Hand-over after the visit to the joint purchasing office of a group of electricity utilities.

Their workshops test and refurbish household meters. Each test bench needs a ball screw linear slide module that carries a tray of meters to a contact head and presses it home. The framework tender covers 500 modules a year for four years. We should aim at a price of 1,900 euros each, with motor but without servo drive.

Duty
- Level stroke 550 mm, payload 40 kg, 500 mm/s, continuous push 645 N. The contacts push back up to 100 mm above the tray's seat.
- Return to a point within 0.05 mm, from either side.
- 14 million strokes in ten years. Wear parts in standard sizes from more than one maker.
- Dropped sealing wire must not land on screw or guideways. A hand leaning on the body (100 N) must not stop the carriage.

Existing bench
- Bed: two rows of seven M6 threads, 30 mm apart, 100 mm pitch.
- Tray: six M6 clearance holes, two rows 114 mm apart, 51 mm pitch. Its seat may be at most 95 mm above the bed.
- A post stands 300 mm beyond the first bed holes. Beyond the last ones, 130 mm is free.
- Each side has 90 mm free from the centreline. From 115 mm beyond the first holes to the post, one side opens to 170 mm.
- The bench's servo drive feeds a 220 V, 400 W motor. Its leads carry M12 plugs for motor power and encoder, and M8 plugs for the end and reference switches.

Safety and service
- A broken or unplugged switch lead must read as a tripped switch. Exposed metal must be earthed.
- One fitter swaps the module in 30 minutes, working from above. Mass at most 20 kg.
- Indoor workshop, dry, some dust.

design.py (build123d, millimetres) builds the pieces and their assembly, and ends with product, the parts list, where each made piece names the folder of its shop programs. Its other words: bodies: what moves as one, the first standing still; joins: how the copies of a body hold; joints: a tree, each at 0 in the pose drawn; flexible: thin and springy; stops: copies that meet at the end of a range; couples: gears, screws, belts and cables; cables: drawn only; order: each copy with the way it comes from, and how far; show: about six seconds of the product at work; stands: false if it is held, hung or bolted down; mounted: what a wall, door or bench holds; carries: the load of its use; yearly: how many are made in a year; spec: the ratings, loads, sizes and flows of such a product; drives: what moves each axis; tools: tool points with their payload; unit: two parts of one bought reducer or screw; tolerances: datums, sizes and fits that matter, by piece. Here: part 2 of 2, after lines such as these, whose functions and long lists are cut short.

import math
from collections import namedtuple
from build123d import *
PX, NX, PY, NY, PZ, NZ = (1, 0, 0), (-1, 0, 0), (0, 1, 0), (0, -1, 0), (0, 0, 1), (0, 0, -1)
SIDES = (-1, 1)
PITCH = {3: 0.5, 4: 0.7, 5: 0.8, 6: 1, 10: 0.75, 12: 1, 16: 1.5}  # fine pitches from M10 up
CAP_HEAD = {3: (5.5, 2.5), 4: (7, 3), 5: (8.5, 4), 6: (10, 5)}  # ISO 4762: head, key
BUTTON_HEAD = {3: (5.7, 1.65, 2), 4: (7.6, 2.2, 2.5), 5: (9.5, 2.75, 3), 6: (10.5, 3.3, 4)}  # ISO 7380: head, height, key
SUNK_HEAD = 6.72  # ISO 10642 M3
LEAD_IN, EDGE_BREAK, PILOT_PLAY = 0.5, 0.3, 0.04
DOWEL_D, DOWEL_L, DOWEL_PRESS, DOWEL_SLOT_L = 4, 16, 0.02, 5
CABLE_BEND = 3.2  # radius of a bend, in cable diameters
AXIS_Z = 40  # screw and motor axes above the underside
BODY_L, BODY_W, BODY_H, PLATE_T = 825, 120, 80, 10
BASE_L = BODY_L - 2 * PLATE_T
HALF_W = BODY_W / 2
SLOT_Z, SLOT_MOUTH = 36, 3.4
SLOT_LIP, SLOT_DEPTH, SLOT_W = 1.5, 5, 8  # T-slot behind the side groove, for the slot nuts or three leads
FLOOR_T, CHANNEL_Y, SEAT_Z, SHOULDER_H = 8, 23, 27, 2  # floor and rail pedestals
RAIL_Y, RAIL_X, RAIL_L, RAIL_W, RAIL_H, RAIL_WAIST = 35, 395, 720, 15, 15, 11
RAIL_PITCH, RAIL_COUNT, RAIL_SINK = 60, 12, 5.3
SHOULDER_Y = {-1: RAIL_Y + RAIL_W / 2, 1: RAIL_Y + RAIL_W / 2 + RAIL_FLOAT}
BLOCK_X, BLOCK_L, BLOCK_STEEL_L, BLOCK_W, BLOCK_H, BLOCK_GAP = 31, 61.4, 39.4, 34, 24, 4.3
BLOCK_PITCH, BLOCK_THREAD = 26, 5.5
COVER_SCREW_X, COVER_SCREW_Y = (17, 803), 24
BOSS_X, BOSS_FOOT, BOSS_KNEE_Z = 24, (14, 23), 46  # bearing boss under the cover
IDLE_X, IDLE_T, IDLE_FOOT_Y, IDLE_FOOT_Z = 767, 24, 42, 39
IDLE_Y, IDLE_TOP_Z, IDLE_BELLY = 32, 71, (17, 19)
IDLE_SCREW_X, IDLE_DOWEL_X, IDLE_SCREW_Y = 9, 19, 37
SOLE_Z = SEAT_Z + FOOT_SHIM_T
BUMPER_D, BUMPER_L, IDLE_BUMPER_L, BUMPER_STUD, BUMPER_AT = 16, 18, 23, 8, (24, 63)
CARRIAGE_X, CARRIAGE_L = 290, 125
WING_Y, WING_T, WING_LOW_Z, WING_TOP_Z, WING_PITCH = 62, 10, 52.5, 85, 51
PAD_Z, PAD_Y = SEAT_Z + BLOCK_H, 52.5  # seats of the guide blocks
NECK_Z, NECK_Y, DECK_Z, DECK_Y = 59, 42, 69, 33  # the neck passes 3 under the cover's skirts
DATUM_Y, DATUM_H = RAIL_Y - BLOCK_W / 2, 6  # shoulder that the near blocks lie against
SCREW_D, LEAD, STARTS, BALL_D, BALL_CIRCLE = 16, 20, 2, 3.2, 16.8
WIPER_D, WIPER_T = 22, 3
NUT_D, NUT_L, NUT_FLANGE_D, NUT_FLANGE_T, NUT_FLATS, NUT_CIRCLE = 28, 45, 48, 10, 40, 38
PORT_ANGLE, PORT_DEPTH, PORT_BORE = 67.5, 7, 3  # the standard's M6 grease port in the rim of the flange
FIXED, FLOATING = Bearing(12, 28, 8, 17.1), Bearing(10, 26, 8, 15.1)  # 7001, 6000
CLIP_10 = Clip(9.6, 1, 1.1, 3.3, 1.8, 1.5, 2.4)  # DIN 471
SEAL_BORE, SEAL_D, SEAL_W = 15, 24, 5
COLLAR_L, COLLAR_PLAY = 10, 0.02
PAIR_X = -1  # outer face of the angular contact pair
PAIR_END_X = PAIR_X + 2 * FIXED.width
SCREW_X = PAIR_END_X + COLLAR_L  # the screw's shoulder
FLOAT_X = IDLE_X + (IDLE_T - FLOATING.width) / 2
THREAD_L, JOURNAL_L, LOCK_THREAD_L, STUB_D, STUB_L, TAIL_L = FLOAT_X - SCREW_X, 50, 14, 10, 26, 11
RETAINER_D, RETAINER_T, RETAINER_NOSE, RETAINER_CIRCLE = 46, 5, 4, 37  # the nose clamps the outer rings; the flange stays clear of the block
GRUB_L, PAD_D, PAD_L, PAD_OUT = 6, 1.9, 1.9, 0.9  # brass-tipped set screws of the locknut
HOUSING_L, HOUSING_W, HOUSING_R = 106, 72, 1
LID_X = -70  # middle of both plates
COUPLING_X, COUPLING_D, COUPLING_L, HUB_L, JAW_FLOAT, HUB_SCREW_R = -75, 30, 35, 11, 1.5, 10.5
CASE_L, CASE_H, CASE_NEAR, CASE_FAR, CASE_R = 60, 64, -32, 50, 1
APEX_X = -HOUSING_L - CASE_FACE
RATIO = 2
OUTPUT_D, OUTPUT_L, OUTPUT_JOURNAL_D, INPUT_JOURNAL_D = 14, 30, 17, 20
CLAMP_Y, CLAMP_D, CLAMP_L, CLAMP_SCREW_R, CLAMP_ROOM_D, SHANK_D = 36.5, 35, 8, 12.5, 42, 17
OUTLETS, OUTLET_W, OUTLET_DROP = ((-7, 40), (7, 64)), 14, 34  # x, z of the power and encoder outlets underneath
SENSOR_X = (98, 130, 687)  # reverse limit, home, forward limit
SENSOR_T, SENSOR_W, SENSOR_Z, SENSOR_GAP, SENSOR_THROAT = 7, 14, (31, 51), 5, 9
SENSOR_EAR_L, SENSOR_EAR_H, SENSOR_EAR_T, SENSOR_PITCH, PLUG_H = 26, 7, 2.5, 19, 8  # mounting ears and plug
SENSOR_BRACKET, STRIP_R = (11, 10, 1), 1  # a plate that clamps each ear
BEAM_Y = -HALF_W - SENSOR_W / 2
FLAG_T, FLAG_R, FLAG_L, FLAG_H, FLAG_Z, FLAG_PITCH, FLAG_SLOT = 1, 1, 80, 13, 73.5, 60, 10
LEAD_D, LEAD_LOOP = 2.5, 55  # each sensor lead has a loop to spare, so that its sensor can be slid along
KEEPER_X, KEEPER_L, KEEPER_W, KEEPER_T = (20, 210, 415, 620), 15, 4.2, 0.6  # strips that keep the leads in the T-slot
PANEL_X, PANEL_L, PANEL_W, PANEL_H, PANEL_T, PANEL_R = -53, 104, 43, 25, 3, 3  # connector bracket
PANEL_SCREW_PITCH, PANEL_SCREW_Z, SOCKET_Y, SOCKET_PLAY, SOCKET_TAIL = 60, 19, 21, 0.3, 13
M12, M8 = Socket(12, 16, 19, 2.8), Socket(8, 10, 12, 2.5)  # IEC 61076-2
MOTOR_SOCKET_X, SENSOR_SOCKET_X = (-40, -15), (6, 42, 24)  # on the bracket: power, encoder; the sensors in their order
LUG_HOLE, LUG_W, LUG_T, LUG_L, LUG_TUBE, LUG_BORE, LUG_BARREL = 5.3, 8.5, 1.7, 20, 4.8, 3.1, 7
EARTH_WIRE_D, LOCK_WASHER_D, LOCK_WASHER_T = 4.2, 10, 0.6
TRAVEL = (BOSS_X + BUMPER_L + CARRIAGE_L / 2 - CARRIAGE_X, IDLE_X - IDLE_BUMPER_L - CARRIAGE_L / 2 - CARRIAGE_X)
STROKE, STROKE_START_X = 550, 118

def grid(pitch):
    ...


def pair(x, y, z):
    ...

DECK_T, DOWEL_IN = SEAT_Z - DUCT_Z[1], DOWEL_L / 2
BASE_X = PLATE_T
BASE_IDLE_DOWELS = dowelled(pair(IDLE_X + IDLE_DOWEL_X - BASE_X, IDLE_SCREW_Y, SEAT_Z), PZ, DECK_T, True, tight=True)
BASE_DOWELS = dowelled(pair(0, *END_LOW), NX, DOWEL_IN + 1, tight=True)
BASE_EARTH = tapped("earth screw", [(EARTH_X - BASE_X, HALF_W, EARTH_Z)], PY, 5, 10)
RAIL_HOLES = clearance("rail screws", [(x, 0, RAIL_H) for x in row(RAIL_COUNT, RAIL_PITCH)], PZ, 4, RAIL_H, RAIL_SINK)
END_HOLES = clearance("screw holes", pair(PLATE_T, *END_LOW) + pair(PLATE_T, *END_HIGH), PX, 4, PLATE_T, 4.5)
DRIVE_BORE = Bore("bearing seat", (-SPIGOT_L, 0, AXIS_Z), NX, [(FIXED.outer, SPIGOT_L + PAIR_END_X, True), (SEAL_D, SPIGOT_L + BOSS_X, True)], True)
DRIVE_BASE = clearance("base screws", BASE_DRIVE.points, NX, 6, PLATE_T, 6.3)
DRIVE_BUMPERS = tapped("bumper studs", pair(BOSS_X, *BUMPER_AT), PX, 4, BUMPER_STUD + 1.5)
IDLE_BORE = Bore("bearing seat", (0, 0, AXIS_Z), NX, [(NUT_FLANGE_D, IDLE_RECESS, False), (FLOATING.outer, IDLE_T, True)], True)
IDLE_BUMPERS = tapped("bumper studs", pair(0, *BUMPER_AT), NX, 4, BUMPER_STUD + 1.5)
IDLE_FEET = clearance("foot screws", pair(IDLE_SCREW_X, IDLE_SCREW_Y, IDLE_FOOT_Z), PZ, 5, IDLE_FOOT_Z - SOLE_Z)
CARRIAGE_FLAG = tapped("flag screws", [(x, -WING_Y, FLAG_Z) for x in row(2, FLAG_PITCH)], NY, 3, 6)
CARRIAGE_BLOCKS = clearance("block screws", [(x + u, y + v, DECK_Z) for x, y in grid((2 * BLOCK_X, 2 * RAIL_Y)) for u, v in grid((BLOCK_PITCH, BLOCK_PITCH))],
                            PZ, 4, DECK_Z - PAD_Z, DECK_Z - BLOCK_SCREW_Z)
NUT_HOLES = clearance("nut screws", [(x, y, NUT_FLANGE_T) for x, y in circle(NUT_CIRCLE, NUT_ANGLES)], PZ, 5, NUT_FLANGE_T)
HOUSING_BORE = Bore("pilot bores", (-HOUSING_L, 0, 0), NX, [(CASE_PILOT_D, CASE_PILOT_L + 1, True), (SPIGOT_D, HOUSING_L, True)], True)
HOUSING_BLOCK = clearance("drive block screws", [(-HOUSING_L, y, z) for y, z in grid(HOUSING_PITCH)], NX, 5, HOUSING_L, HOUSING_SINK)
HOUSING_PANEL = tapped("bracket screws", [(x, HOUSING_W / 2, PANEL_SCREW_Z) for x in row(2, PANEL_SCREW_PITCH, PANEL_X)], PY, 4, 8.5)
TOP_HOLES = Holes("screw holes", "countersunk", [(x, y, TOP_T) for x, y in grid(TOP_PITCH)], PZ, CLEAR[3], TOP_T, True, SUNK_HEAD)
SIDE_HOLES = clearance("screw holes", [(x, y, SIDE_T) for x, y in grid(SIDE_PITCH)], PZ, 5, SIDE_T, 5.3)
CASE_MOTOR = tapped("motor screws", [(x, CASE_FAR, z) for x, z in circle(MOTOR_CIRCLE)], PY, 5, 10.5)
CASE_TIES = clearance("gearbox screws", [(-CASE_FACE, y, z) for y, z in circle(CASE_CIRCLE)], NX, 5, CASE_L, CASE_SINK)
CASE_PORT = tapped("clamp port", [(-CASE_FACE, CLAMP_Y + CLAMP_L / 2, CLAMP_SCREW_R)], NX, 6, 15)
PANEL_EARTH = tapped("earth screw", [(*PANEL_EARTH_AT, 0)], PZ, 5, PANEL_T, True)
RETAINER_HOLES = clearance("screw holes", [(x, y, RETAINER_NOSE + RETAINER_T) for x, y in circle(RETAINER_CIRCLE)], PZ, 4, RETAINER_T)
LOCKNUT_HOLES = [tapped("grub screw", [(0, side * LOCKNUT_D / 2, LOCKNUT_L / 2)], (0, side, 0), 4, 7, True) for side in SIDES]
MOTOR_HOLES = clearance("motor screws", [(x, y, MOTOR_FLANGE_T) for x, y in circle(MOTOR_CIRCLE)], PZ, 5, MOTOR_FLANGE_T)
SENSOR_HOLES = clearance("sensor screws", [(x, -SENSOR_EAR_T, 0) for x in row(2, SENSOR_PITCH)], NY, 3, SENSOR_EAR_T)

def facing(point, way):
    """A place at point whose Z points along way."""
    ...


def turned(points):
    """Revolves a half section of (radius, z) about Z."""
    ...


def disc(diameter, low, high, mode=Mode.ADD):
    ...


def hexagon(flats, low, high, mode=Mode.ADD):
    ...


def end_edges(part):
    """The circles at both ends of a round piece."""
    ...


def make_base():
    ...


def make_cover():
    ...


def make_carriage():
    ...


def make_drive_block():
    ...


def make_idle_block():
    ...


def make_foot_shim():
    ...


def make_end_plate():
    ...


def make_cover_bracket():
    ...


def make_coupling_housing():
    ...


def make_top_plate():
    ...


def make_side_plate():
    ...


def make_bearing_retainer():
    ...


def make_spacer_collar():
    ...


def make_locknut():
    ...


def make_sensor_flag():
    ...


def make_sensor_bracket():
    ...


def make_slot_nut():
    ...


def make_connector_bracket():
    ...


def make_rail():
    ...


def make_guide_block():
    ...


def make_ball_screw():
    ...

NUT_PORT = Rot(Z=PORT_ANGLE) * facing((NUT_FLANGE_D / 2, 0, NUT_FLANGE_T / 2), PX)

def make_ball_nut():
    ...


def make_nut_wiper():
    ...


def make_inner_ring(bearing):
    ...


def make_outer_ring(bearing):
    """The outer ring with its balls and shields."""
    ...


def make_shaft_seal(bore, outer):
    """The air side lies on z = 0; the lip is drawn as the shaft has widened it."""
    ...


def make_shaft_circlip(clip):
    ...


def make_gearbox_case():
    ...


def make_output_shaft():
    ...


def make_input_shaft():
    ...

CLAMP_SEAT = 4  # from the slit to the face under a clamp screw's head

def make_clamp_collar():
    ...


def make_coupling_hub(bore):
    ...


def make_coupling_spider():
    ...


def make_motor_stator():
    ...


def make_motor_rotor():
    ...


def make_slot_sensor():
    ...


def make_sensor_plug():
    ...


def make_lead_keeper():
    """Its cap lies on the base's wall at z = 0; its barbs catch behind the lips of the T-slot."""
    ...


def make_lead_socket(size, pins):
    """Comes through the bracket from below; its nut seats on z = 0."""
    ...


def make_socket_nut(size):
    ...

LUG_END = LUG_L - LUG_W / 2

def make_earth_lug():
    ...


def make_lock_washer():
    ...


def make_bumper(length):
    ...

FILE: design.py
def make_grease_nipple():
    with BuildPart() as nipple:
        turned([(0, -5.5), (2.4, -5.5), (3, -4.9), (3, 3), (2.45, 4.4), (2.45, 5.8), (3.25, 6.8), (3.25, 7.9), (1.6, 10.5), (1, 10.5), (1, 10), (0, 10)])
        with BuildSketch():
            RegularPolygon(7 / 2, 6, major_radius=False, rotation=30)
        extrude(amount=3)
        with Locations((0, 0, 9.6)):  # the ball that closes it
            Sphere(0.9)
        disc(2.5, -5.5, 3, Mode.SUBTRACT)
    return nipple.part


def make_dowel():
    with BuildPart() as dowel:
        disc(DOWEL_D, 0, DOWEL_L)
        chamfer(end_edges(dowel), 0.4)
    return dowel.part


def screw_tip(m, length):
    return [(0, -length), (0.38 * m, -length), (m / 2, 0.12 * m - length)]


def make_cap_screw(m, length):
    head, key = CAP_HEAD[m]
    with BuildPart() as screw:
        turned([*screw_tip(m, length), (m / 2, 0), (head / 2, 0), (head / 2, 0.9 * m), (0.45 * head, m), (0, m)])
        hexagon(key, 0.45 * m, m, Mode.SUBTRACT)
    return screw.part


def make_button_screw(m, length):
    head, high, key = BUTTON_HEAD[m]
    with BuildPart() as screw:
        with BuildSketch(Plane.XZ):
            with BuildLine():
                side = Polyline((0.65 * key, high), (0, high), *screw_tip(m, length), (m / 2, 0), (head / 2, 0), (head / 2, 0.15 * high))
                RadiusArc(side @ 0, side @ 1, 0.6 * head)
            make_face()
        revolve(axis=Axis.Z)
        hexagon(key, 0.4 * high, high, Mode.SUBTRACT)
    return screw.part


def make_sunk_screw(m, length):
    with BuildPart() as screw:
        turned([*screw_tip(m, length), (m / 2, (m - SUNK_HEAD) / 2), (SUNK_HEAD / 2, 0), (0, 0)])
        hexagon(2, -1.3, 0, Mode.SUBTRACT)
    return screw.part


def make_locknut_set_screw():
    with BuildPart() as screw:
        disc(4, PAD_OUT, GRUB_L)
        chamfer(end_edges(screw), 0.6 * PITCH[4])
        disc(PAD_D, 0, PAD_L, Mode.SUBTRACT)
        hexagon(2, GRUB_L - 2.5, GRUB_L, Mode.SUBTRACT)
    return screw.part


def make_brass_tip():
    with BuildPart() as tip:
        disc(PAD_D, 0, PAD_L)
        chamfer(tip.edges().sort_by(Axis.Z)[0], 0.08 * PAD_D)
    return tip.part


# ---- Where the pieces stand
def on_screw(x, way=PX):
    return facing((x, 0, AXIS_Z), way)


def on_motor(y, way=PY):
    return facing((APEX_X, y, AXIS_Z), way)


def seats(place, *patterns):
    """Where the screws of these holes bear, on a piece that stands at place."""
    return [place * facing(p, holes.out) * Pos(Z=-holes.sink) for holes in patterns for p in holes.points]


AT_BASE, AT_DRIVE, AT_IDLE, AT_END = Pos(X=BASE_X), Pos(), Pos(X=IDLE_X), Pos(X=BASE_X + BASE_L)
AT_CARRIAGE, AT_HOUSING, AT_CASE = Pos(X=CARRIAGE_X), Pos(Z=AXIS_Z), Pos(APEX_X, 0, AXIS_Z)
AT_RAILS = [Pos(RAIL_X, side * RAIL_Y, SEAT_Z) for side in SIDES]
AT_BLOCKS = [Pos(CARRIAGE_X + end * BLOCK_X, side * RAIL_Y, SEAT_Z) * Rot(Z=90 - 90 * end) for side in SIDES for end in SIDES]
AT_NUT, AT_RETAINER, AT_LOCKNUT = on_screw(CARRIAGE_X + CARRIAGE_L / 2), on_screw(PAIR_X, NX), on_screw(PAIR_X - COLLAR_L, NX)
AT_GRUBS = [at * Pos(Z=-GRUB_L) for at in seats(AT_LOCKNUT, *LOCKNUT_HOLES)]
AT_FIXED = [on_screw(PAIR_X + i * FIXED.width) for i in range(2)]
AT_HUBS = [on_screw(COUPLING_X), on_screw(COUPLING_X + COUPLING_L, NX) * Rot(Z=180)]
AT_MOTOR, AT_CLAMP = on_motor(CASE_FAR), on_motor(CLAMP_Y + CLAMP_L, NY) * Rot(Z=90)
AT_TOP, AT_SIDE = Pos(LID_X, 0, AXIS_Z + HOUSING_W / 2), facing((LID_X, -HOUSING_W / 2, AXIS_Z), NY)
AT_SENSORS = [Pos(x, -HALF_W, SLOT_Z) for x in SENSOR_X]
AT_EARS = [at for place in AT_SENSORS for at in seats(place, SENSOR_HOLES)]
AT_PANEL = Pos(PANEL_X, HOUSING_W / 2, AXIS_Z)
AT_SOCKETS, AT_SENSOR_SOCKETS = ([AT_PANEL * Pos(x, SOCKET_Y, 0) for x in places] for places in (MOTOR_SOCKET_X, SENSOR_SOCKET_X))
AT_EARTHS = [seats(AT_PANEL, PANEL_EARTH)[0], seats(AT_BASE, BASE_EARTH)[0] * Rot(Z=180)]

if __name__ == "__main__":
    rail, guide_block, dowel, collar = make_rail(), make_guide_block(), make_dowel(), make_spacer_collar()
    sensor, sensor_plug, sensor_bracket, slot_nut = make_slot_sensor(), make_sensor_plug(), make_sensor_bracket(), make_slot_nut()
    seal, keeper = make_shaft_seal(SEAL_BORE, SEAL_D), make_lead_keeper()
    m4x8, m4x12, m4x16, m6x16 = (make_cap_screw(*size) for size in ((4, 8), (4, 12), (4, 16), (6, 16)))
    m5x10, m5x16, m5x20, m5x45 = (make_cap_screw(5, length) for length in (10, 16, 20, 45))
    assembly = Compound(children=[
        AT_BASE * make_base(),  # Base-1
        AT_BASE * make_cover(),  # Cover-1
        *[Pos(at) * make_button_screw(4, 10) for x in COVER_SCREW_X for at in pair(x, COVER_SCREW_Y, BODY_H)],  # Cover screw
        *[at * rail for at in AT_RAILS],  # Guide rail
        *[at * m4x16 for place in AT_RAILS for at in seats(place, RAIL_HOLES)],  # Rail screw
        *[at * guide_block for at in AT_BLOCKS],  # Guide block
        AT_CARRIAGE * make_carriage(),  # Carriage-1
        *[at * m4x8 for at in seats(AT_CARRIAGE, CARRIAGE_BLOCKS)],  # Carriage screw
        Pos(CARRIAGE_X, -WING_Y, FLAG_Z) * make_sensor_flag(),  # Sensor flag-1
        *[at * Pos(Z=FLAG_T) * make_button_screw(3, 6) for at in seats(AT_CARRIAGE, CARRIAGE_FLAG)],  # Flag screw
        on_screw(SCREW_X) * make_ball_screw(),  # Ball screw-1
        AT_NUT * make_ball_nut(),  # Ball nut-1
        *[AT_NUT * Pos(Z=z) * make_nut_wiper() for z in (-NUT_L, NUT_FLANGE_T - WIPER_T)],  # Nut wiper
        *[at * m5x20 for at in seats(AT_NUT, NUT_HOLES)],  # Nut flange screw
        AT_NUT * NUT_PORT * make_grease_nipple(),  # Grease nipple-1
        AT_DRIVE * make_drive_block(),  # Drive block-1
        *[at * m6x16 for at in seats(AT_DRIVE, DRIVE_BASE)],  # Drive block screw
        *[at * Pos(Z=-DOWEL_IN) * dowel for at in seats(AT_BASE, BASE_DOWELS, BASE_IDLE_DOWELS)],  # Dowel
        *[at * make_inner_ring(FIXED) for at in AT_FIXED],  # Fixed bearing inner ring
        *[at * make_outer_ring(FIXED) for at in AT_FIXED],  # Fixed bearing outer ring
        *[on_screw(x) * collar for x in (PAIR_END_X, PAIR_X - COLLAR_L)],  # Spacer collar
        on_screw(BOSS_X - LEAD_IN, NX) * seal,  # Shaft seal-1
        on_screw(PAIR_X - RETAINER_NOSE - RETAINER_T + LEAD_IN) * seal,  # Shaft seal-2
        AT_RETAINER * make_bearing_retainer(),  # Bearing retainer-1
        *[at * m4x12 for at in seats(AT_RETAINER, RETAINER_HOLES)],  # Retainer screw
        AT_LOCKNUT * make_locknut(),  # Locknut-1
        *[at * make_locknut_set_screw() for at in AT_GRUBS],  # Locknut set screw
        *[at * make_brass_tip() for at in AT_GRUBS],  # Brass tip
        *[Pos(at) * make_foot_shim() for at in pair(IDLE_X, IDLE_SCREW_Y, SEAT_Z)],  # Foot shim
        AT_IDLE * make_idle_block(),  # Idle block-1
        *[at * m5x20 for at in seats(AT_IDLE, IDLE_FEET)],  # Idle block screw
        on_screw(FLOAT_X) * make_inner_ring(FLOATING),  # Floating bearing inner ring-1
        on_screw(FLOAT_X) * make_outer_ring(FLOATING),  # Floating bearing outer ring-1
        on_screw(FLOAT_X + FLOATING.width) * make_shaft_circlip(CLIP_10),  # Idle circlip-1
        *[at * make_bumper(BUMPER_L) for at in seats(AT_DRIVE, DRIVE_BUMPERS)],  # Bumper
        *[at * make_bumper(IDLE_BUMPER_L) for at in seats(AT_IDLE, IDLE_BUMPERS)],  # Idle bumper
        AT_END * make_end_plate(),  # End plate-1
        AT_END * make_cover_bracket(),  # Cover bracket-1
        *[at * m4x16 for at in seats(AT_END, END_HOLES)],  # End plate screw
        AT_HOUSING * make_coupling_housing(),  # Coupling housing-1
        *[at * m5x45 for at in seats(AT_HOUSING, HOUSING_BLOCK)],  # Housing screw
        AT_TOP * make_top_plate(),  # Top plate-1
        *[at * make_sunk_screw(3, 10) for at in seats(AT_TOP, TOP_HOLES)],  # Top plate screw
        AT_SIDE * make_side_plate(),  # Side plate-1
        *[at * m5x10 for at in seats(AT_SIDE, SIDE_HOLES)],  # Side plate screw
        AT_HUBS[0] * make_coupling_hub(OUTPUT_D),  # Coupling input hub-1
        AT_HUBS[1] * make_coupling_hub(STUB_D),  # Coupling output hub-1
        on_screw(COUPLING_X + HUB_L) * make_coupling_spider(),  # Coupling spider-1
        *[at * facing((HUB_SCREW_R, CLAMP_SEAT, HUB_L / 2), PY) * m4x12 for at in AT_HUBS],  # Coupling screw
        AT_CASE * make_gearbox_case(),  # Gearbox case-1
        *[at * m5x45 for at in seats(AT_CASE, CASE_TIES)],  # Gearbox screw
        seats(AT_CASE, CASE_PORT)[0] * make_button_screw(6, 8),  # Port screw-1
        on_screw(APEX_X) * make_output_shaft(),  # Output shaft-1
        on_motor(0) * make_input_shaft(),  # Input shaft-1
        AT_CLAMP * make_clamp_collar(),  # Clamp collar-1
        AT_CLAMP * facing((CLAMP_SCREW_R, CLAMP_SEAT, CLAMP_L / 2), PY) * m4x12,  # Clamp screw-1
        AT_MOTOR * make_motor_stator(),  # Servo motor stator-1
        AT_MOTOR * make_motor_rotor(),  # Servo motor rotor-1
        *[at * m5x16 for at in seats(AT_MOTOR, MOTOR_HOLES)],  # Motor screw
        *[at * sensor for at in AT_SENSORS],  # Slot sensor
        *[at * sensor_plug for at in AT_SENSORS],  # Sensor plug
        *[at * sensor_bracket for at in AT_EARS],  # Sensor bracket
        *[facing((x, SLOT_LIP - HALF_W, SLOT_Z), PY) * slot_nut for x in SENSOR_X],  # Slot nut
        *[at * Pos(Z=SENSOR_BRACKET[2]) * make_button_screw(3, 8) for at in AT_EARS],  # Sensor screw
        *[facing((x, -HALF_W, SLOT_Z), NY) * keeper for x in KEEPER_X],  # Lead keeper
        AT_PANEL * make_connector_bracket(),  # Connector bracket-1
        *[at * Pos(Z=PANEL_T) * make_button_screw(4, 10) for at in seats(AT_HOUSING, HOUSING_PANEL)],  # Bracket screw
        AT_SOCKETS[0] * make_lead_socket(M12, 4),  # Power socket-1
        AT_SOCKETS[1] * make_lead_socket(M12, 8),  # Encoder socket-1
        *[at * make_socket_nut(M12) for at in AT_SOCKETS],  # Socket nut
        *[at * make_lead_socket(M8, 3) for at in AT_SENSOR_SOCKETS],  # Sensor socket
        *[at * make_socket_nut(M8) for at in AT_SENSOR_SOCKETS],  # Sensor socket nut
        *[at * make_lock_washer() for at in AT_EARTHS],  # Toothed lock washer
        *[at * Pos(Z=LOCK_WASHER_T) * make_earth_lug() for at in AT_EARTHS],  # Earth lug
        *[at * Pos(Z=LUG_T + LOCK_WASHER_T) * make_button_screw(5, 10) for at in AT_EARTHS],  # Earth screw
    ])


# ---- The product
def copies(name, last, first=1):
    return [f"{name}-{i}" for i in range(first, last + 1)]


def rings(name, number=1):
    return [f"{name} bearing inner ring-{number}", f"{name} bearing outer ring-{number}"]


def thread(male, d, start, end, pitch=None):
    return {"male": male, "d": d, "pitch": pitch or PITCH[d], "from": list(start), "to": list(end)}


def made(name, material, finish):
    return {name: {"folder": name.lower().replace(" ", "_"), "material": material, "finish": finish}}


def unit(name, material, finish, grams, *threads):
    return {"bought": name, "material": material, "finish": finish, "grams": grams, **({"threads": list(threads)} if threads else {})}


def threads_of(*patterns):
    return [thread(False, holes.d, p, Vector(p) - Vector(holes.out) * holes.depth) for holes in patterns for p in holes.points]


def seated(datum, *bores):
    """A piece's drawing: the face that it seats on, and its fitted bores, H7."""
    features = [{"at": list(Vector(b.at) - Vector(b.out) * (depth - 1)), "size": "H7", "position": 0.04, "ra": 0.8}
                for b in bores for _, depth, fit in b.steps if fit]
    return {"general": "ISO 2768-mK", "datums": [list(datum)], "features": features}


def put(names, way, travel):
    return {"put": [names] if isinstance(names, str) else names, "from": list(way), "travel": travel}


def group(name, first, *steps):
    return {"group": name, "steps": [{"put": [first] if isinstance(first, str) else first}, *steps]}


def cable(d, finish, *corners):
    """A cable that runs straight from corner to corner, and bends round each."""
    corners = [Vector(corner) for corner in corners]
    ways = [(b - a).normalized() for a, b in zip(corners, corners[1:])]
    points = [(corners[0], ways[0])]
    for corner, before, after in zip(corners[1:], ways, ways[1:]):
        leg = CABLE_BEND * d * math.tan(math.radians(before.get_angle(after)) / 2)
        points += [(corner - before * leg, before), (corner + after * leg, after)]
    points.append((corners[-1], ways[-1]))
    return {"d": d, "finish": finish, "through": [["frame", [round(v, 2) for v in at], [round(v, 3) for v in way]] for at, way in points]}


def sensor_lead(i):
    """From a sensor's plug into the T-slot, through the drive block's notch, under the housing, and round its spare loop to its own socket."""
    lane, apart = (1, -1, 0)[i], LEAD_D + 0.5
    wall_y, slot_y, slot_z = -HALF_W - LEAD_D, SLOT_DEPTH - HALF_W - apart / 2, SLOT_Z + lane * (LEAD_D + 0.1)
    x, plug_z, ramp, under_z = SENSOR_X[i], SENSOR_Z[0] - PLUG_H, 14, AXIS_Z - HOUSING_W / 2 - apart / 2
    hang_z, back_x = plug_z - (3 + i) * apart, -(4 + lane) * apart
    tail = (AT_SENSOR_SOCKETS[i] * Pos(Z=-SOCKET_TAIL)).position
    loop_y, loop_z = tail.Y + LEAD_LOOP, tail.Z - (tail.Z - under_z) / 3

    def into_slot(start, way=-1):
        return [(start, wall_y, hang_z), (start + way * ramp, wall_y, SLOT_Z), (start + 2 * way * ramp, slot_y, SLOT_Z)]

    corners = [(x, BEAM_Y, plug_z), (x, BEAM_Y, hang_z)]
    if x > SENSOR_X[1]:  # the long lead lies in the T-slot, and leaves it to pass under the other two sensors
        corners += into_slot(x - ramp) + into_slot(SENSOR_X[1] + 2 * ramp, 1)[::-1]
    corners += into_slot(SENSOR_X[0] - ramp - 10 * i)
    if lane:
        corners.append((corners[-1][0] - ramp / 2, slot_y, slot_z))
    return cable(LEAD_D, "light grey plastic", *corners, (back_x, slot_y, slot_z), (back_x, -HOUSING_W / 2 - 3 * apart, under_z),
                 (tail.X, tail.Y, under_z), (tail.X, loop_y, under_z), (tail.X, loop_y, loop_z), (tail.X, tail.Y, loop_z), tail)


def motor_lead(d, outlet, socket, aside=0):
    """From an outlet under the motor to the tail of its socket; the second runs aside of the first."""
    x, low, tail = APEX_X + outlet[0], AXIS_Z - OUTLET_DROP, (socket * Pos(Z=-SOCKET_TAIL)).position
    return cable(d, "black rubber", (x, CASE_FAR + outlet[1] - OUTLET_W / 2, low), (x, tail.Y + aside, low), (tail.X, tail.Y, low), tail)


def earth_wire():
    """From the lug on the bracket to the lug on the base, straight for a length behind each."""
    a, b = ([(at * Pos(LUG_END + run, 0, LOCK_WASHER_T + LUG_TUBE / 2)).position for run in (0, 24)] for at in AT_EARTHS)
    return cable(EARTH_WIRE_D, "green plastic", *a, *reversed(b))


# Made pieces are masked from anodising where they are screwed together, and the gearbox's coat is scraped off at the housing, so that the earth can reach all but the carriage
EXTRUDED, MILLED, SHEET = "aluminium 6063-T6", "aluminium 6061-T6", "steel DC01"
SILVER, BLACK, BRIGHT = "anodised aluminium", "blackened steel", "zinc steel"
GUIDE = "profile rail and carriage 15, low block, 720 long, 11.4 kN, black chrome"
BALL_SCREW = "ball screw and nut 16 x 20, C7, thread 750 long, 7.1 kN, preloaded 2% by oversize balls"
GEARBOX = "right-angle spiral bevel servo gearbox, 60 frame, 2:1, 15 N m, 6000 rpm, 6 arcmin, clamp input 14, sealed and greased for life"
COUPLING = "jaw coupling 30 x 35 with clamp hubs, bores 14 and 10, 12.5 N m"
MOTOR = "AC servo motor 60 frame, 220 V 400 W, 1.27 N m, 3000 rpm, with 2500-line encoder"
BLACK_SCREWS = {"Cover screw": "ISO7380 M4x10", "Rail screw": "ISO4762 M4x16", "Carriage screw": "ISO4762 M4x8", "Nut flange screw": "ISO4762 M5x20",
                "Drive block screw": "ISO4762 M6x16", "Retainer screw": "ISO4762 M4x12", "End plate screw": "ISO4762 M4x16", "Housing screw": "ISO4762 M5x45",
                "Top plate screw": "ISO10642 M3x10", "Side plate screw": "ISO4762 M5x10", "Coupling screw": "ISO4762 M4x12", "Gearbox screw": "ISO4762 M5x45",
                "Port screw": "ISO7380 M6x8", "Motor screw": "ISO4762 M5x16", "Sensor screw": "ISO7380 M3x8"}
BRIGHT_SCREWS = {"Flag screw": "ISO7380 M3x6", "Idle block screw": "ISO4762 M5x20", "Bracket screw": "ISO7380 M4x10", "Earth screw": "ISO7380 M5x10"}
BUMPER_THREAD = thread(True, 4, (0, 0, 0), (0, 0, -BUMPER_STUD))
HUB_THREAD = thread(False, 4, (HUB_SCREW_R, -0.5, HUB_L / 2), (HUB_SCREW_R, -10, HUB_L / 2))
PAYLOAD_KG, THRUST, PEAK_THRUST, SPEED = 40, 645, 1900, 500

product = {
    "name": "Ball screw linear slide module, single-axis robot",
    "yearly": 500,
    "pieces": {
        **made("Base", EXTRUDED, SILVER), **made("Cover", EXTRUDED, SILVER), **made("Carriage", EXTRUDED, SILVER),
        **made("Drive block", MILLED, SILVER), **made("Idle block", MILLED, "#1e1e1e anodised aluminium"),
        **made("End plate", MILLED, SILVER), **made("Cover bracket", MILLED, SILVER),
        **made("Coupling housing", MILLED, SILVER), **made("Top plate", MILLED, SILVER), **made("Side plate", MILLED, SILVER),
        **made("Bearing retainer", "steel C45", BLACK), **made("Spacer collar", "steel C45", "ground steel"), **made("Locknut", "steel C45", BLACK),
        **made("Sensor flag", SHEET, "#7c7e7a zinc steel"), **made("Sensor bracket", SHEET, "zinc steel"),
        **made("Slot nut", SHEET, "zinc steel"), **made("Connector bracket", SHEET, "zinc steel"),
        **made("Foot shim", "stainless steel 304", "stainless steel"),
        "Guide rail": unit(GUIDE, "bearing steel", BLACK, 1040),
        "Guide block": unit(GUIDE, "bearing steel", "ground steel", 140,
                            *[thread(False, 4, (x, y, BLOCK_H), (x, y, BLOCK_H - BLOCK_THREAD)) for x, y in grid((BLOCK_PITCH, BLOCK_PITCH))]),
        "Ball screw": unit(BALL_SCREW, "alloy steel 42CrMo4", "bright steel", 1160, thread(True, SCREW_D, (0, 0, 0), (0, 0, THREAD_L), LEAD),
                           thread(True, FIXED.bore, (0, 0, -JOURNAL_L), (0, 0, LOCK_THREAD_L - JOURNAL_L))),
        "Ball nut": unit(BALL_SCREW, "bearing steel", "grey steel", 230, thread(False, SCREW_D, (0, 0, WIPER_T - NUT_L), (0, 0, NUT_FLANGE_T - WIPER_T), LEAD),
                         thread(False, 6, NUT_PORT.position, (NUT_PORT * Pos(Z=-PORT_DEPTH)).position)),
        "Nut wiper": unit(BALL_SCREW, "PA6", "white plastic", 0.6),
        "Gearbox case": unit(GEARBOX, "aluminium", "#6b6d67 anodised aluminium", 900, *threads_of(CASE_MOTOR, CASE_PORT)),
        "Output shaft": unit(GEARBOX, "steel", "ground steel", 160),
        "Input shaft": unit(GEARBOX, "steel", "ground steel", 35),
        "Clamp collar": unit(GEARBOX, "steel", BLACK, 41, thread(False, 4, (CLAMP_SCREW_R, -0.5, CLAMP_L / 2), (CLAMP_SCREW_R, -11, CLAMP_L / 2))),
        "Clamp screw": unit(GEARBOX, "steel", BLACK, 2, thread(True, 4, (0, 0, 0), (0, 0, -12))),
        "Coupling input hub": unit(COUPLING, "aluminium", "aluminium", 20, HUB_THREAD),
        "Coupling output hub": unit(COUPLING, "aluminium", "aluminium", 22, HUB_THREAD),
        "Coupling spider": unit(COUPLING, "polyurethane", "red plastic", 5),
        "Servo motor stator": unit(MOTOR, "aluminium", "black paint", 1150),
        "Servo motor rotor": unit(MOTOR, "steel", "bright steel", 340),
        "Fixed bearing inner ring": unit("angular contact ball bearing 7001, 12 x 28 x 8, matched for light preload", "bearing steel", "ground steel", 7),
        "Fixed bearing outer ring": unit("angular contact ball bearing 7001, 12 x 28 x 8, matched for light preload", "bearing steel", "ground steel", 15),
        "Floating bearing inner ring": {"bought": "BEARING 6000"},
        "Floating bearing outer ring": {"bought": "BEARING 6000"},
        "Shaft seal": unit("rotary shaft seal 15 x 24 x 5, type A, nbr", "rubber", "black rubber", 3.5),
        "Idle circlip": {**unit("shaft circlip DIN 471 10 x 1, groove 9.6 x 1.1", "spring steel", "blackened spring steel", 0.4), "flexible": True},
        "Bumper": unit(f"polyurethane rubber buffer {BUMPER_D} x {BUMPER_L} with M4 stud", "rubber", "black rubber", 7, BUMPER_THREAD),
        "Idle bumper": unit(f"polyurethane rubber buffer {BUMPER_D} x {IDLE_BUMPER_L} with M4 stud", "rubber", "black rubber", 8, BUMPER_THREAD),
        "Grease nipple": unit("grease nipple M6, DIN 71412 A, straight", "brass", "brass", 3.1, thread(True, 6, (0, 0, -5.5), (0, 0, 0))),
        "Locknut set screw": unit("set screw with brass tip M4 x 6, socket 2", "steel", BLACK, 0.3, thread(True, 4, (0, 0, PAD_OUT), (0, 0, GRUB_L))),
        "Brass tip": unit("set screw with brass tip M4 x 6, socket 2", "brass", "brass", 0.046),
        "Slot sensor": unit("slot photo sensor, 5 mm gap, 24 V 35 mA, NPN, normally closed with its mode pole on plus", "PBT", "black plastic", 3),
        "Sensor plug": unit("keyed sensor plug, 4 poles, 24 V, crimp contacts, mode pole bridged to plus", "PA6", "black plastic", 1),
        "Lead keeper": unit(f"rubber slot cover strip for a {SLOT_MOUTH} groove, {KEEPER_L} long", "rubber", "grey rubber", 0.2),
        "Sensor socket": unit("circular connector M8 A, 3 pins, rear panel mount, moulded on its lead, 60 V, 3 A", "brass", "nickel", 7, thread(True, 10, (0, 0, -PANEL_T), (0, 0, 4))),
        "Sensor socket nut": unit("hex lock nut M10x0.75, 12 across flats, 2.5 high", "brass", "nickel", 1, thread(False, 10, (0, 0, 0), (0, 0, M8.nut))),
        "Power socket": unit("circular connector M12 S, 3 pins and earth bonded to the shell, rear panel mount, moulded on its lead, 630 V, 12 A", "brass", "nickel", 21, thread(True, 16, (0, 0, -PANEL_T), (0, 0, 4))),
        "Encoder socket": unit("circular connector M12 A, 8 pins, rear panel mount, moulded on its lead, 30 V, 2 A", "brass", "nickel", 21, thread(True, 16, (0, 0, -PANEL_T), (0, 0, 4))),
        "Socket nut": unit("hex lock nut M16x1.5, 19 across flats, 2.8 high", "brass", "nickel", 2.8, thread(False, 16, (0, 0, 0), (0, 0, M12.nut))),
        "Earth lug": unit("bare ring terminal 4 mm2, M5", "copper", "tin", 1.5),
        "Toothed lock washer": unit("toothed lock washer DIN 6797 A 5.3", "spring steel", "zinc steel", 0.2),
        "Dowel": {"bought": f"ISO2338 {DOWEL_D}x{DOWEL_L}"},
        **{name: {"bought": size, "finish": BLACK} for name, size in BLACK_SCREWS.items()},
        **{name: {"bought": size, "finish": BRIGHT} for name, size in BRIGHT_SCREWS.items()},
    },
    "bodies": {
        "frame": ["Base-1"],
        "carriage": ["Carriage-1", *copies("Guide block", 4), *copies("Carriage screw", 16), "Ball nut-1", *copies("Nut wiper", 2), *copies("Nut flange screw", 6),
                     "Grease nipple-1", "Sensor flag-1", *copies("Flag screw", 2)],
        "spindle": ["Ball screw-1", *copies("Fixed bearing inner ring", 2), *copies("Spacer collar", 2), "Locknut-1", *copies("Locknut set screw", 2), *copies("Brass tip", 2),
                    "Floating bearing inner ring-1", "Idle circlip-1", "Coupling input hub-1", "Coupling output hub-1", "Coupling spider-1", *copies("Coupling screw", 2),
                    "Output shaft-1"],
        "rotor": ["Servo motor rotor-1", "Input shaft-1", "Clamp collar-1", "Clamp screw-1"],
    },
    "joins": [
        *[[name, "Base-1", "press"] for name in copies("Dowel", 4)],
        *[[name, "Base-1", "snap"] for name in copies("Lead keeper", len(KEEPER_X))],
        ["Shaft seal-1", "Drive block-1", "press"], ["Shaft seal-2", "Bearing retainer-1", "press"],
        ["Idle circlip-1", "Ball screw-1", "snap"],
        ["Coupling input hub-1", "Output shaft-1", "clamp"], ["Coupling output hub-1", "Ball screw-1", "clamp"],
        ["Clamp collar-1", "Input shaft-1", "clamp"], ["Input shaft-1", "Servo motor rotor-1", "clamp"],
        *[[plug, sensor_copy, "press"] for plug, sensor_copy in zip(copies("Sensor plug", 3), copies("Slot sensor", 3))],
    ],
    # The range is from bumper to bumper; the limit sensors trip 6.5 and 7.5 earlier, outside the 550 working stroke
    "joints": [
        {"name": "travel", "type": "slide", "on": "frame", "moves": "carriage", "at": [CARRIAGE_X, 0, AXIS_Z], "axis": PX, "range": TRAVEL},
        {"name": "spindle", "type": "hinge", "on": "frame", "moves": "spindle", "at": [PAIR_X + FIXED.width, 0, AXIS_Z], "axis": PX},
        {"name": "rotor", "type": "hinge", "on": "frame", "moves": "rotor", "at": [APEX_X, CLAMP_Y, AXIS_Z], "axis": PY},
    ],
    "stops": [{"joint": "travel", "at": TRAVEL[0], "between": ["Carriage-1", "Bumper-1"]}, {"joint": "travel", "at": TRAVEL[1], "between": ["Carriage-1", "Idle bumper-1"]}],
    "couples": [
        {"follows": "spindle", "drive": "travel", "ratio": -360 / LEAD, "between": ["Ball screw-1", "Ball nut-1"], "unit": True},
        {"follows": "rotor", "drive": "spindle", "ratio": -RATIO, "between": ["Input shaft-1", "Output shaft-1"], "unit": True},
    ],
    # 1.27 N m (3.8 at peak) and 3000 rpm through 2:1 and a 20 lead, each 90% efficient; no brake, so for level use only
    "drives": [{"joint": "travel", "by": ["Servo motor stator-1", "Servo motor rotor-1"], "rated": THRUST, "peak": PEAK_THRUST, "speed": SPEED}],
    "tools": [{"on": "Carriage-1", "at": [CARRIAGE_X, 0, WING_TOP_Z], "payload_kg": PAYLOAD_KG}],
    # Supply rails, all from the user's cabinet, which holds the breaker, the motor's overload trip and the stop button's contactor:
    #   220 V three-phase from the servo drive, 2.8 A, 8.4 A at peak: power socket (12 A), 4 x 0.75 mm2 lead, motor windings
    #   5 V, 0.2 A from the drive's feedback input: encoder socket, 8-core screened lead, wire-saving encoder
    #   24 V, 0.11 A from the drive's I/O: a socket and a 3-core lead for each sensor; inputs reverse limit, home and forward limit
    #     Socket pins: 1 plus, 3 zero, 4 output. The plug ties the mode pole to plus: a free beam conducts, and a broken lead reads as a tripped limit
    #   Protective earth: power socket, fourth core to the motor's frame; its shell to the bracket, and 4 mm2 green and yellow on to the base
    "cables": [
        *[sensor_lead(i) for i in range(len(SENSOR_X))],
        motor_lead(6, OUTLETS[0], AT_SOCKETS[0]),
        motor_lead(5, OUTLETS[1], AT_SOCKETS[1], 20),
        earth_wire(),
    ],
    # Screws are 10.9 or better. All but those of the earth, bracket, cover, sensors and flag go in with medium thread locker.
    "order": [
        {"put": ["Base-1"]},
        put(copies("Dowel", 2), NX, 30),
        put(copies("Guide rail", 2), PZ, 60),
        put(copies("Rail screw", 2 * RAIL_COUNT), PZ, 60),
        put(copies("Guide block", 4), NX, 370),
        put("Carriage-1", PZ, 60),
        put(copies("Carriage screw", 16), PZ, 50),  # the near blocks first, pressed against the carriage's shoulder
        put(["Ball screw-1", "Ball nut-1", *copies("Nut wiper", 2)], PX, 880),
        put("Spacer collar-1", NX, 90),
        group("drive end", "Drive block-1", put("Shaft seal-1", PX, 20), put(copies("Bumper", 2), PX, 20)),
        put("@drive end", NX, 110),
        put(copies("Drive block screw", 4), NX, 30),
        put(rings("Fixed", 2), NX, 80),  # the pair is packed a third full of class 2 lithium grease
        put(rings("Fixed", 1), NX, 80),
        group("retainer", "Bearing retainer-1", put("Shaft seal-2", NX, 20)),
        put("@retainer", NX, 60),
        put(copies("Retainer screw", 4), NX, 25),  # crosswise to 1.2 N m only: 6 kN on the outer rings, 44 MPa on the block's shoulder
        put("Spacer collar-2", NX, 60),  # greased, it enters the seal from the air side, where the lip's cone leads it in
        put("Locknut-1", NX, 50),
        put(["Locknut set screw-1", "Brass tip-1"], PZ, 15),
        put(["Locknut set screw-2", "Brass tip-2"], NZ, 15),
        put(copies("Nut flange screw", 6), PX, 30),  # tightened with the carriage at the drive end, where the screw centres the nut
        put("Grease nipple-1", Plane(AT_NUT * NUT_PORT).z_dir, 20),  # nut and blocks take class 2 lithium grease, with the cover off
        put(rings("Floating"), PX, 50),
        put("Idle circlip-1", PX, 40),
        group("idle end", "Idle block-1", put(copies("Idle bumper", 2), NX, 20)),
        put(copies("Foot shim", 2), PZ, 50),
        put("@idle end", PX, 80),
        put(copies("Dowel", 4, 3), PZ, 50),
        put(copies("Idle block screw", 2), PZ, 50),  # tightened with the carriage at the idle end, where the nut centres the block along its slots
        put(["Coupling output hub-1", "Coupling spider-1", "Coupling input hub-1"], NX, 30),
        put("Coupling housing-1", NX, 90),
        put(copies("Housing screw", 4), NX, 125),

        group("gearbox", ["Gearbox case-1", "Output shaft-1", "Input shaft-1", "Clamp collar-1", "Clamp screw-1"],
              put(["Servo motor stator-1", "Servo motor rotor-1"], PY, 45), put(copies("Motor screw", 4), PY, 120), put("Port screw-1", NX, 15)),
        put("@gearbox", NX, 60),
        put(copies("Gearbox screw", 4), NX, 80),
        put(copies("Coupling screw", 2), PZ, 50),  # they come in their hubs and are only tightened now
        put("Top plate-1", PZ, 20),
        put(copies("Top plate screw", 4), PZ, 20),
        put("Side plate-1", NY, 20),
        put(copies("Side plate screw", 4), NY, 20),
        put("Connector bracket-1", PY, 30),
        put(copies("Bracket screw", 2), PY, 40),
        put(["Power socket-1", "Encoder socket-1", *copies("Sensor socket", 3)], NZ, 20),
        put(copies("Socket nut", 2) + copies("Sensor socket nut", 3), PZ, 20),
        # Each washer lies under its lug, where it bites through the coat
        *[put(f"{name}-{i}", way, 20) for i, way in ((1, PZ), (2, PY)) for name in ("Toothed lock washer", "Earth lug", "Earth screw")],
        put(copies("Slot nut", 3), PX, 740),
        put(copies("Slot sensor", 3), NY, 20),
        put(copies("Sensor bracket", 6), NY, 20),
        put(copies("Sensor screw", 6), NY, 25),
        put(copies("Sensor plug", 3), NZ, 10),  # each lead comes with its plug and socket on, and is laid into slot and notch from the side
        put(copies("Lead keeper", len(KEEPER_X)), NY, 10),
        put("Sensor flag-1", NY, 20),
        put(copies("Flag screw", 2), NY, 20),
        group("end plate", "End plate-1", put("Cover bracket-1", NX, 20), put(copies("End plate screw", 4, 3), PX, 25)),
        put("@end plate", PX, 40),
        put(copies("End plate screw", 2), PX, 25),
        put("Cover-1", PZ, 40),
        put(copies("Cover screw", 4), PZ, 20),
    ],
    "show": [
        {"move": {"travel": STROKE_START_X - CARRIAGE_X}, "seconds": 1},
        {"move": {"travel": STROKE_START_X + STROKE - CARRIAGE_X}, "seconds": 2},
        {"move": {"travel": 250}, "seconds": 1},
        {"move": {"travel": 125}, "seconds": 1},
        {"move": {"travel": 0}, "seconds": 1},
    ],
    "carries": [{"on": ["Carriage-1"], "newtons": 400}],
    "tolerances": {
        # One tool finishes both rail seats in one holding, so that they share their height; the dowels count from the near rail's shoulder
        "Base": {"general": "ISO 2768-mK", "datums": [[BASE_L / 2, 0, 0], [BASE_L / 2, -SHOULDER_Y[-1], SEAT_Z + SHOULDER_H / 2], [0, 0, FLOOR_T / 2]],
                 "features": [*[{"at": [BASE_L / 2, side * RAIL_Y, SEAT_Z], "place": 0.05, "ra": 1.6} for side in SIDES],
                              *[{"at": list(Vector(p) - Vector(holes.out) * DOWEL_IN / 2), "size": "H7", "position": 0.1}
                                for holes in (BASE_DOWELS, BASE_IDLE_DOWELS) for p in holes.points]]},
        "Drive block": seated((PLATE_T, 0, FLOOR_T / 2), DRIVE_BORE),
        "Idle block": seated((IDLE_T / 2, IDLE_Y - 4, SOLE_Z), IDLE_BORE),
        "Carriage": {"general": "ISO 2768-mK", "datums": [[0, -RAIL_Y, PAD_Z], [0, -DATUM_Y, PAD_Z - DATUM_H / 2], [CARRIAGE_L / 2, 0, DECK_Z - 2]],
                     "features": [{"at": [0, RAIL_Y, PAD_Z], "place": 0.02, "ra": 1.6}]},
        "Coupling housing": seated((0, HOUSING_W / 2 - 4, 0), HOUSING_BORE),
    },
    "stands": False,
    "mounted": ["Base-1"],  # by the user's fourteen M6 screws, fitted with the cover off
    "spec": {"grams": 15100,
             "volts": 220, "watts": 400, "loads": [{"on": "Carriage-1", "newtons": THRUST, "way": PX}]},
}
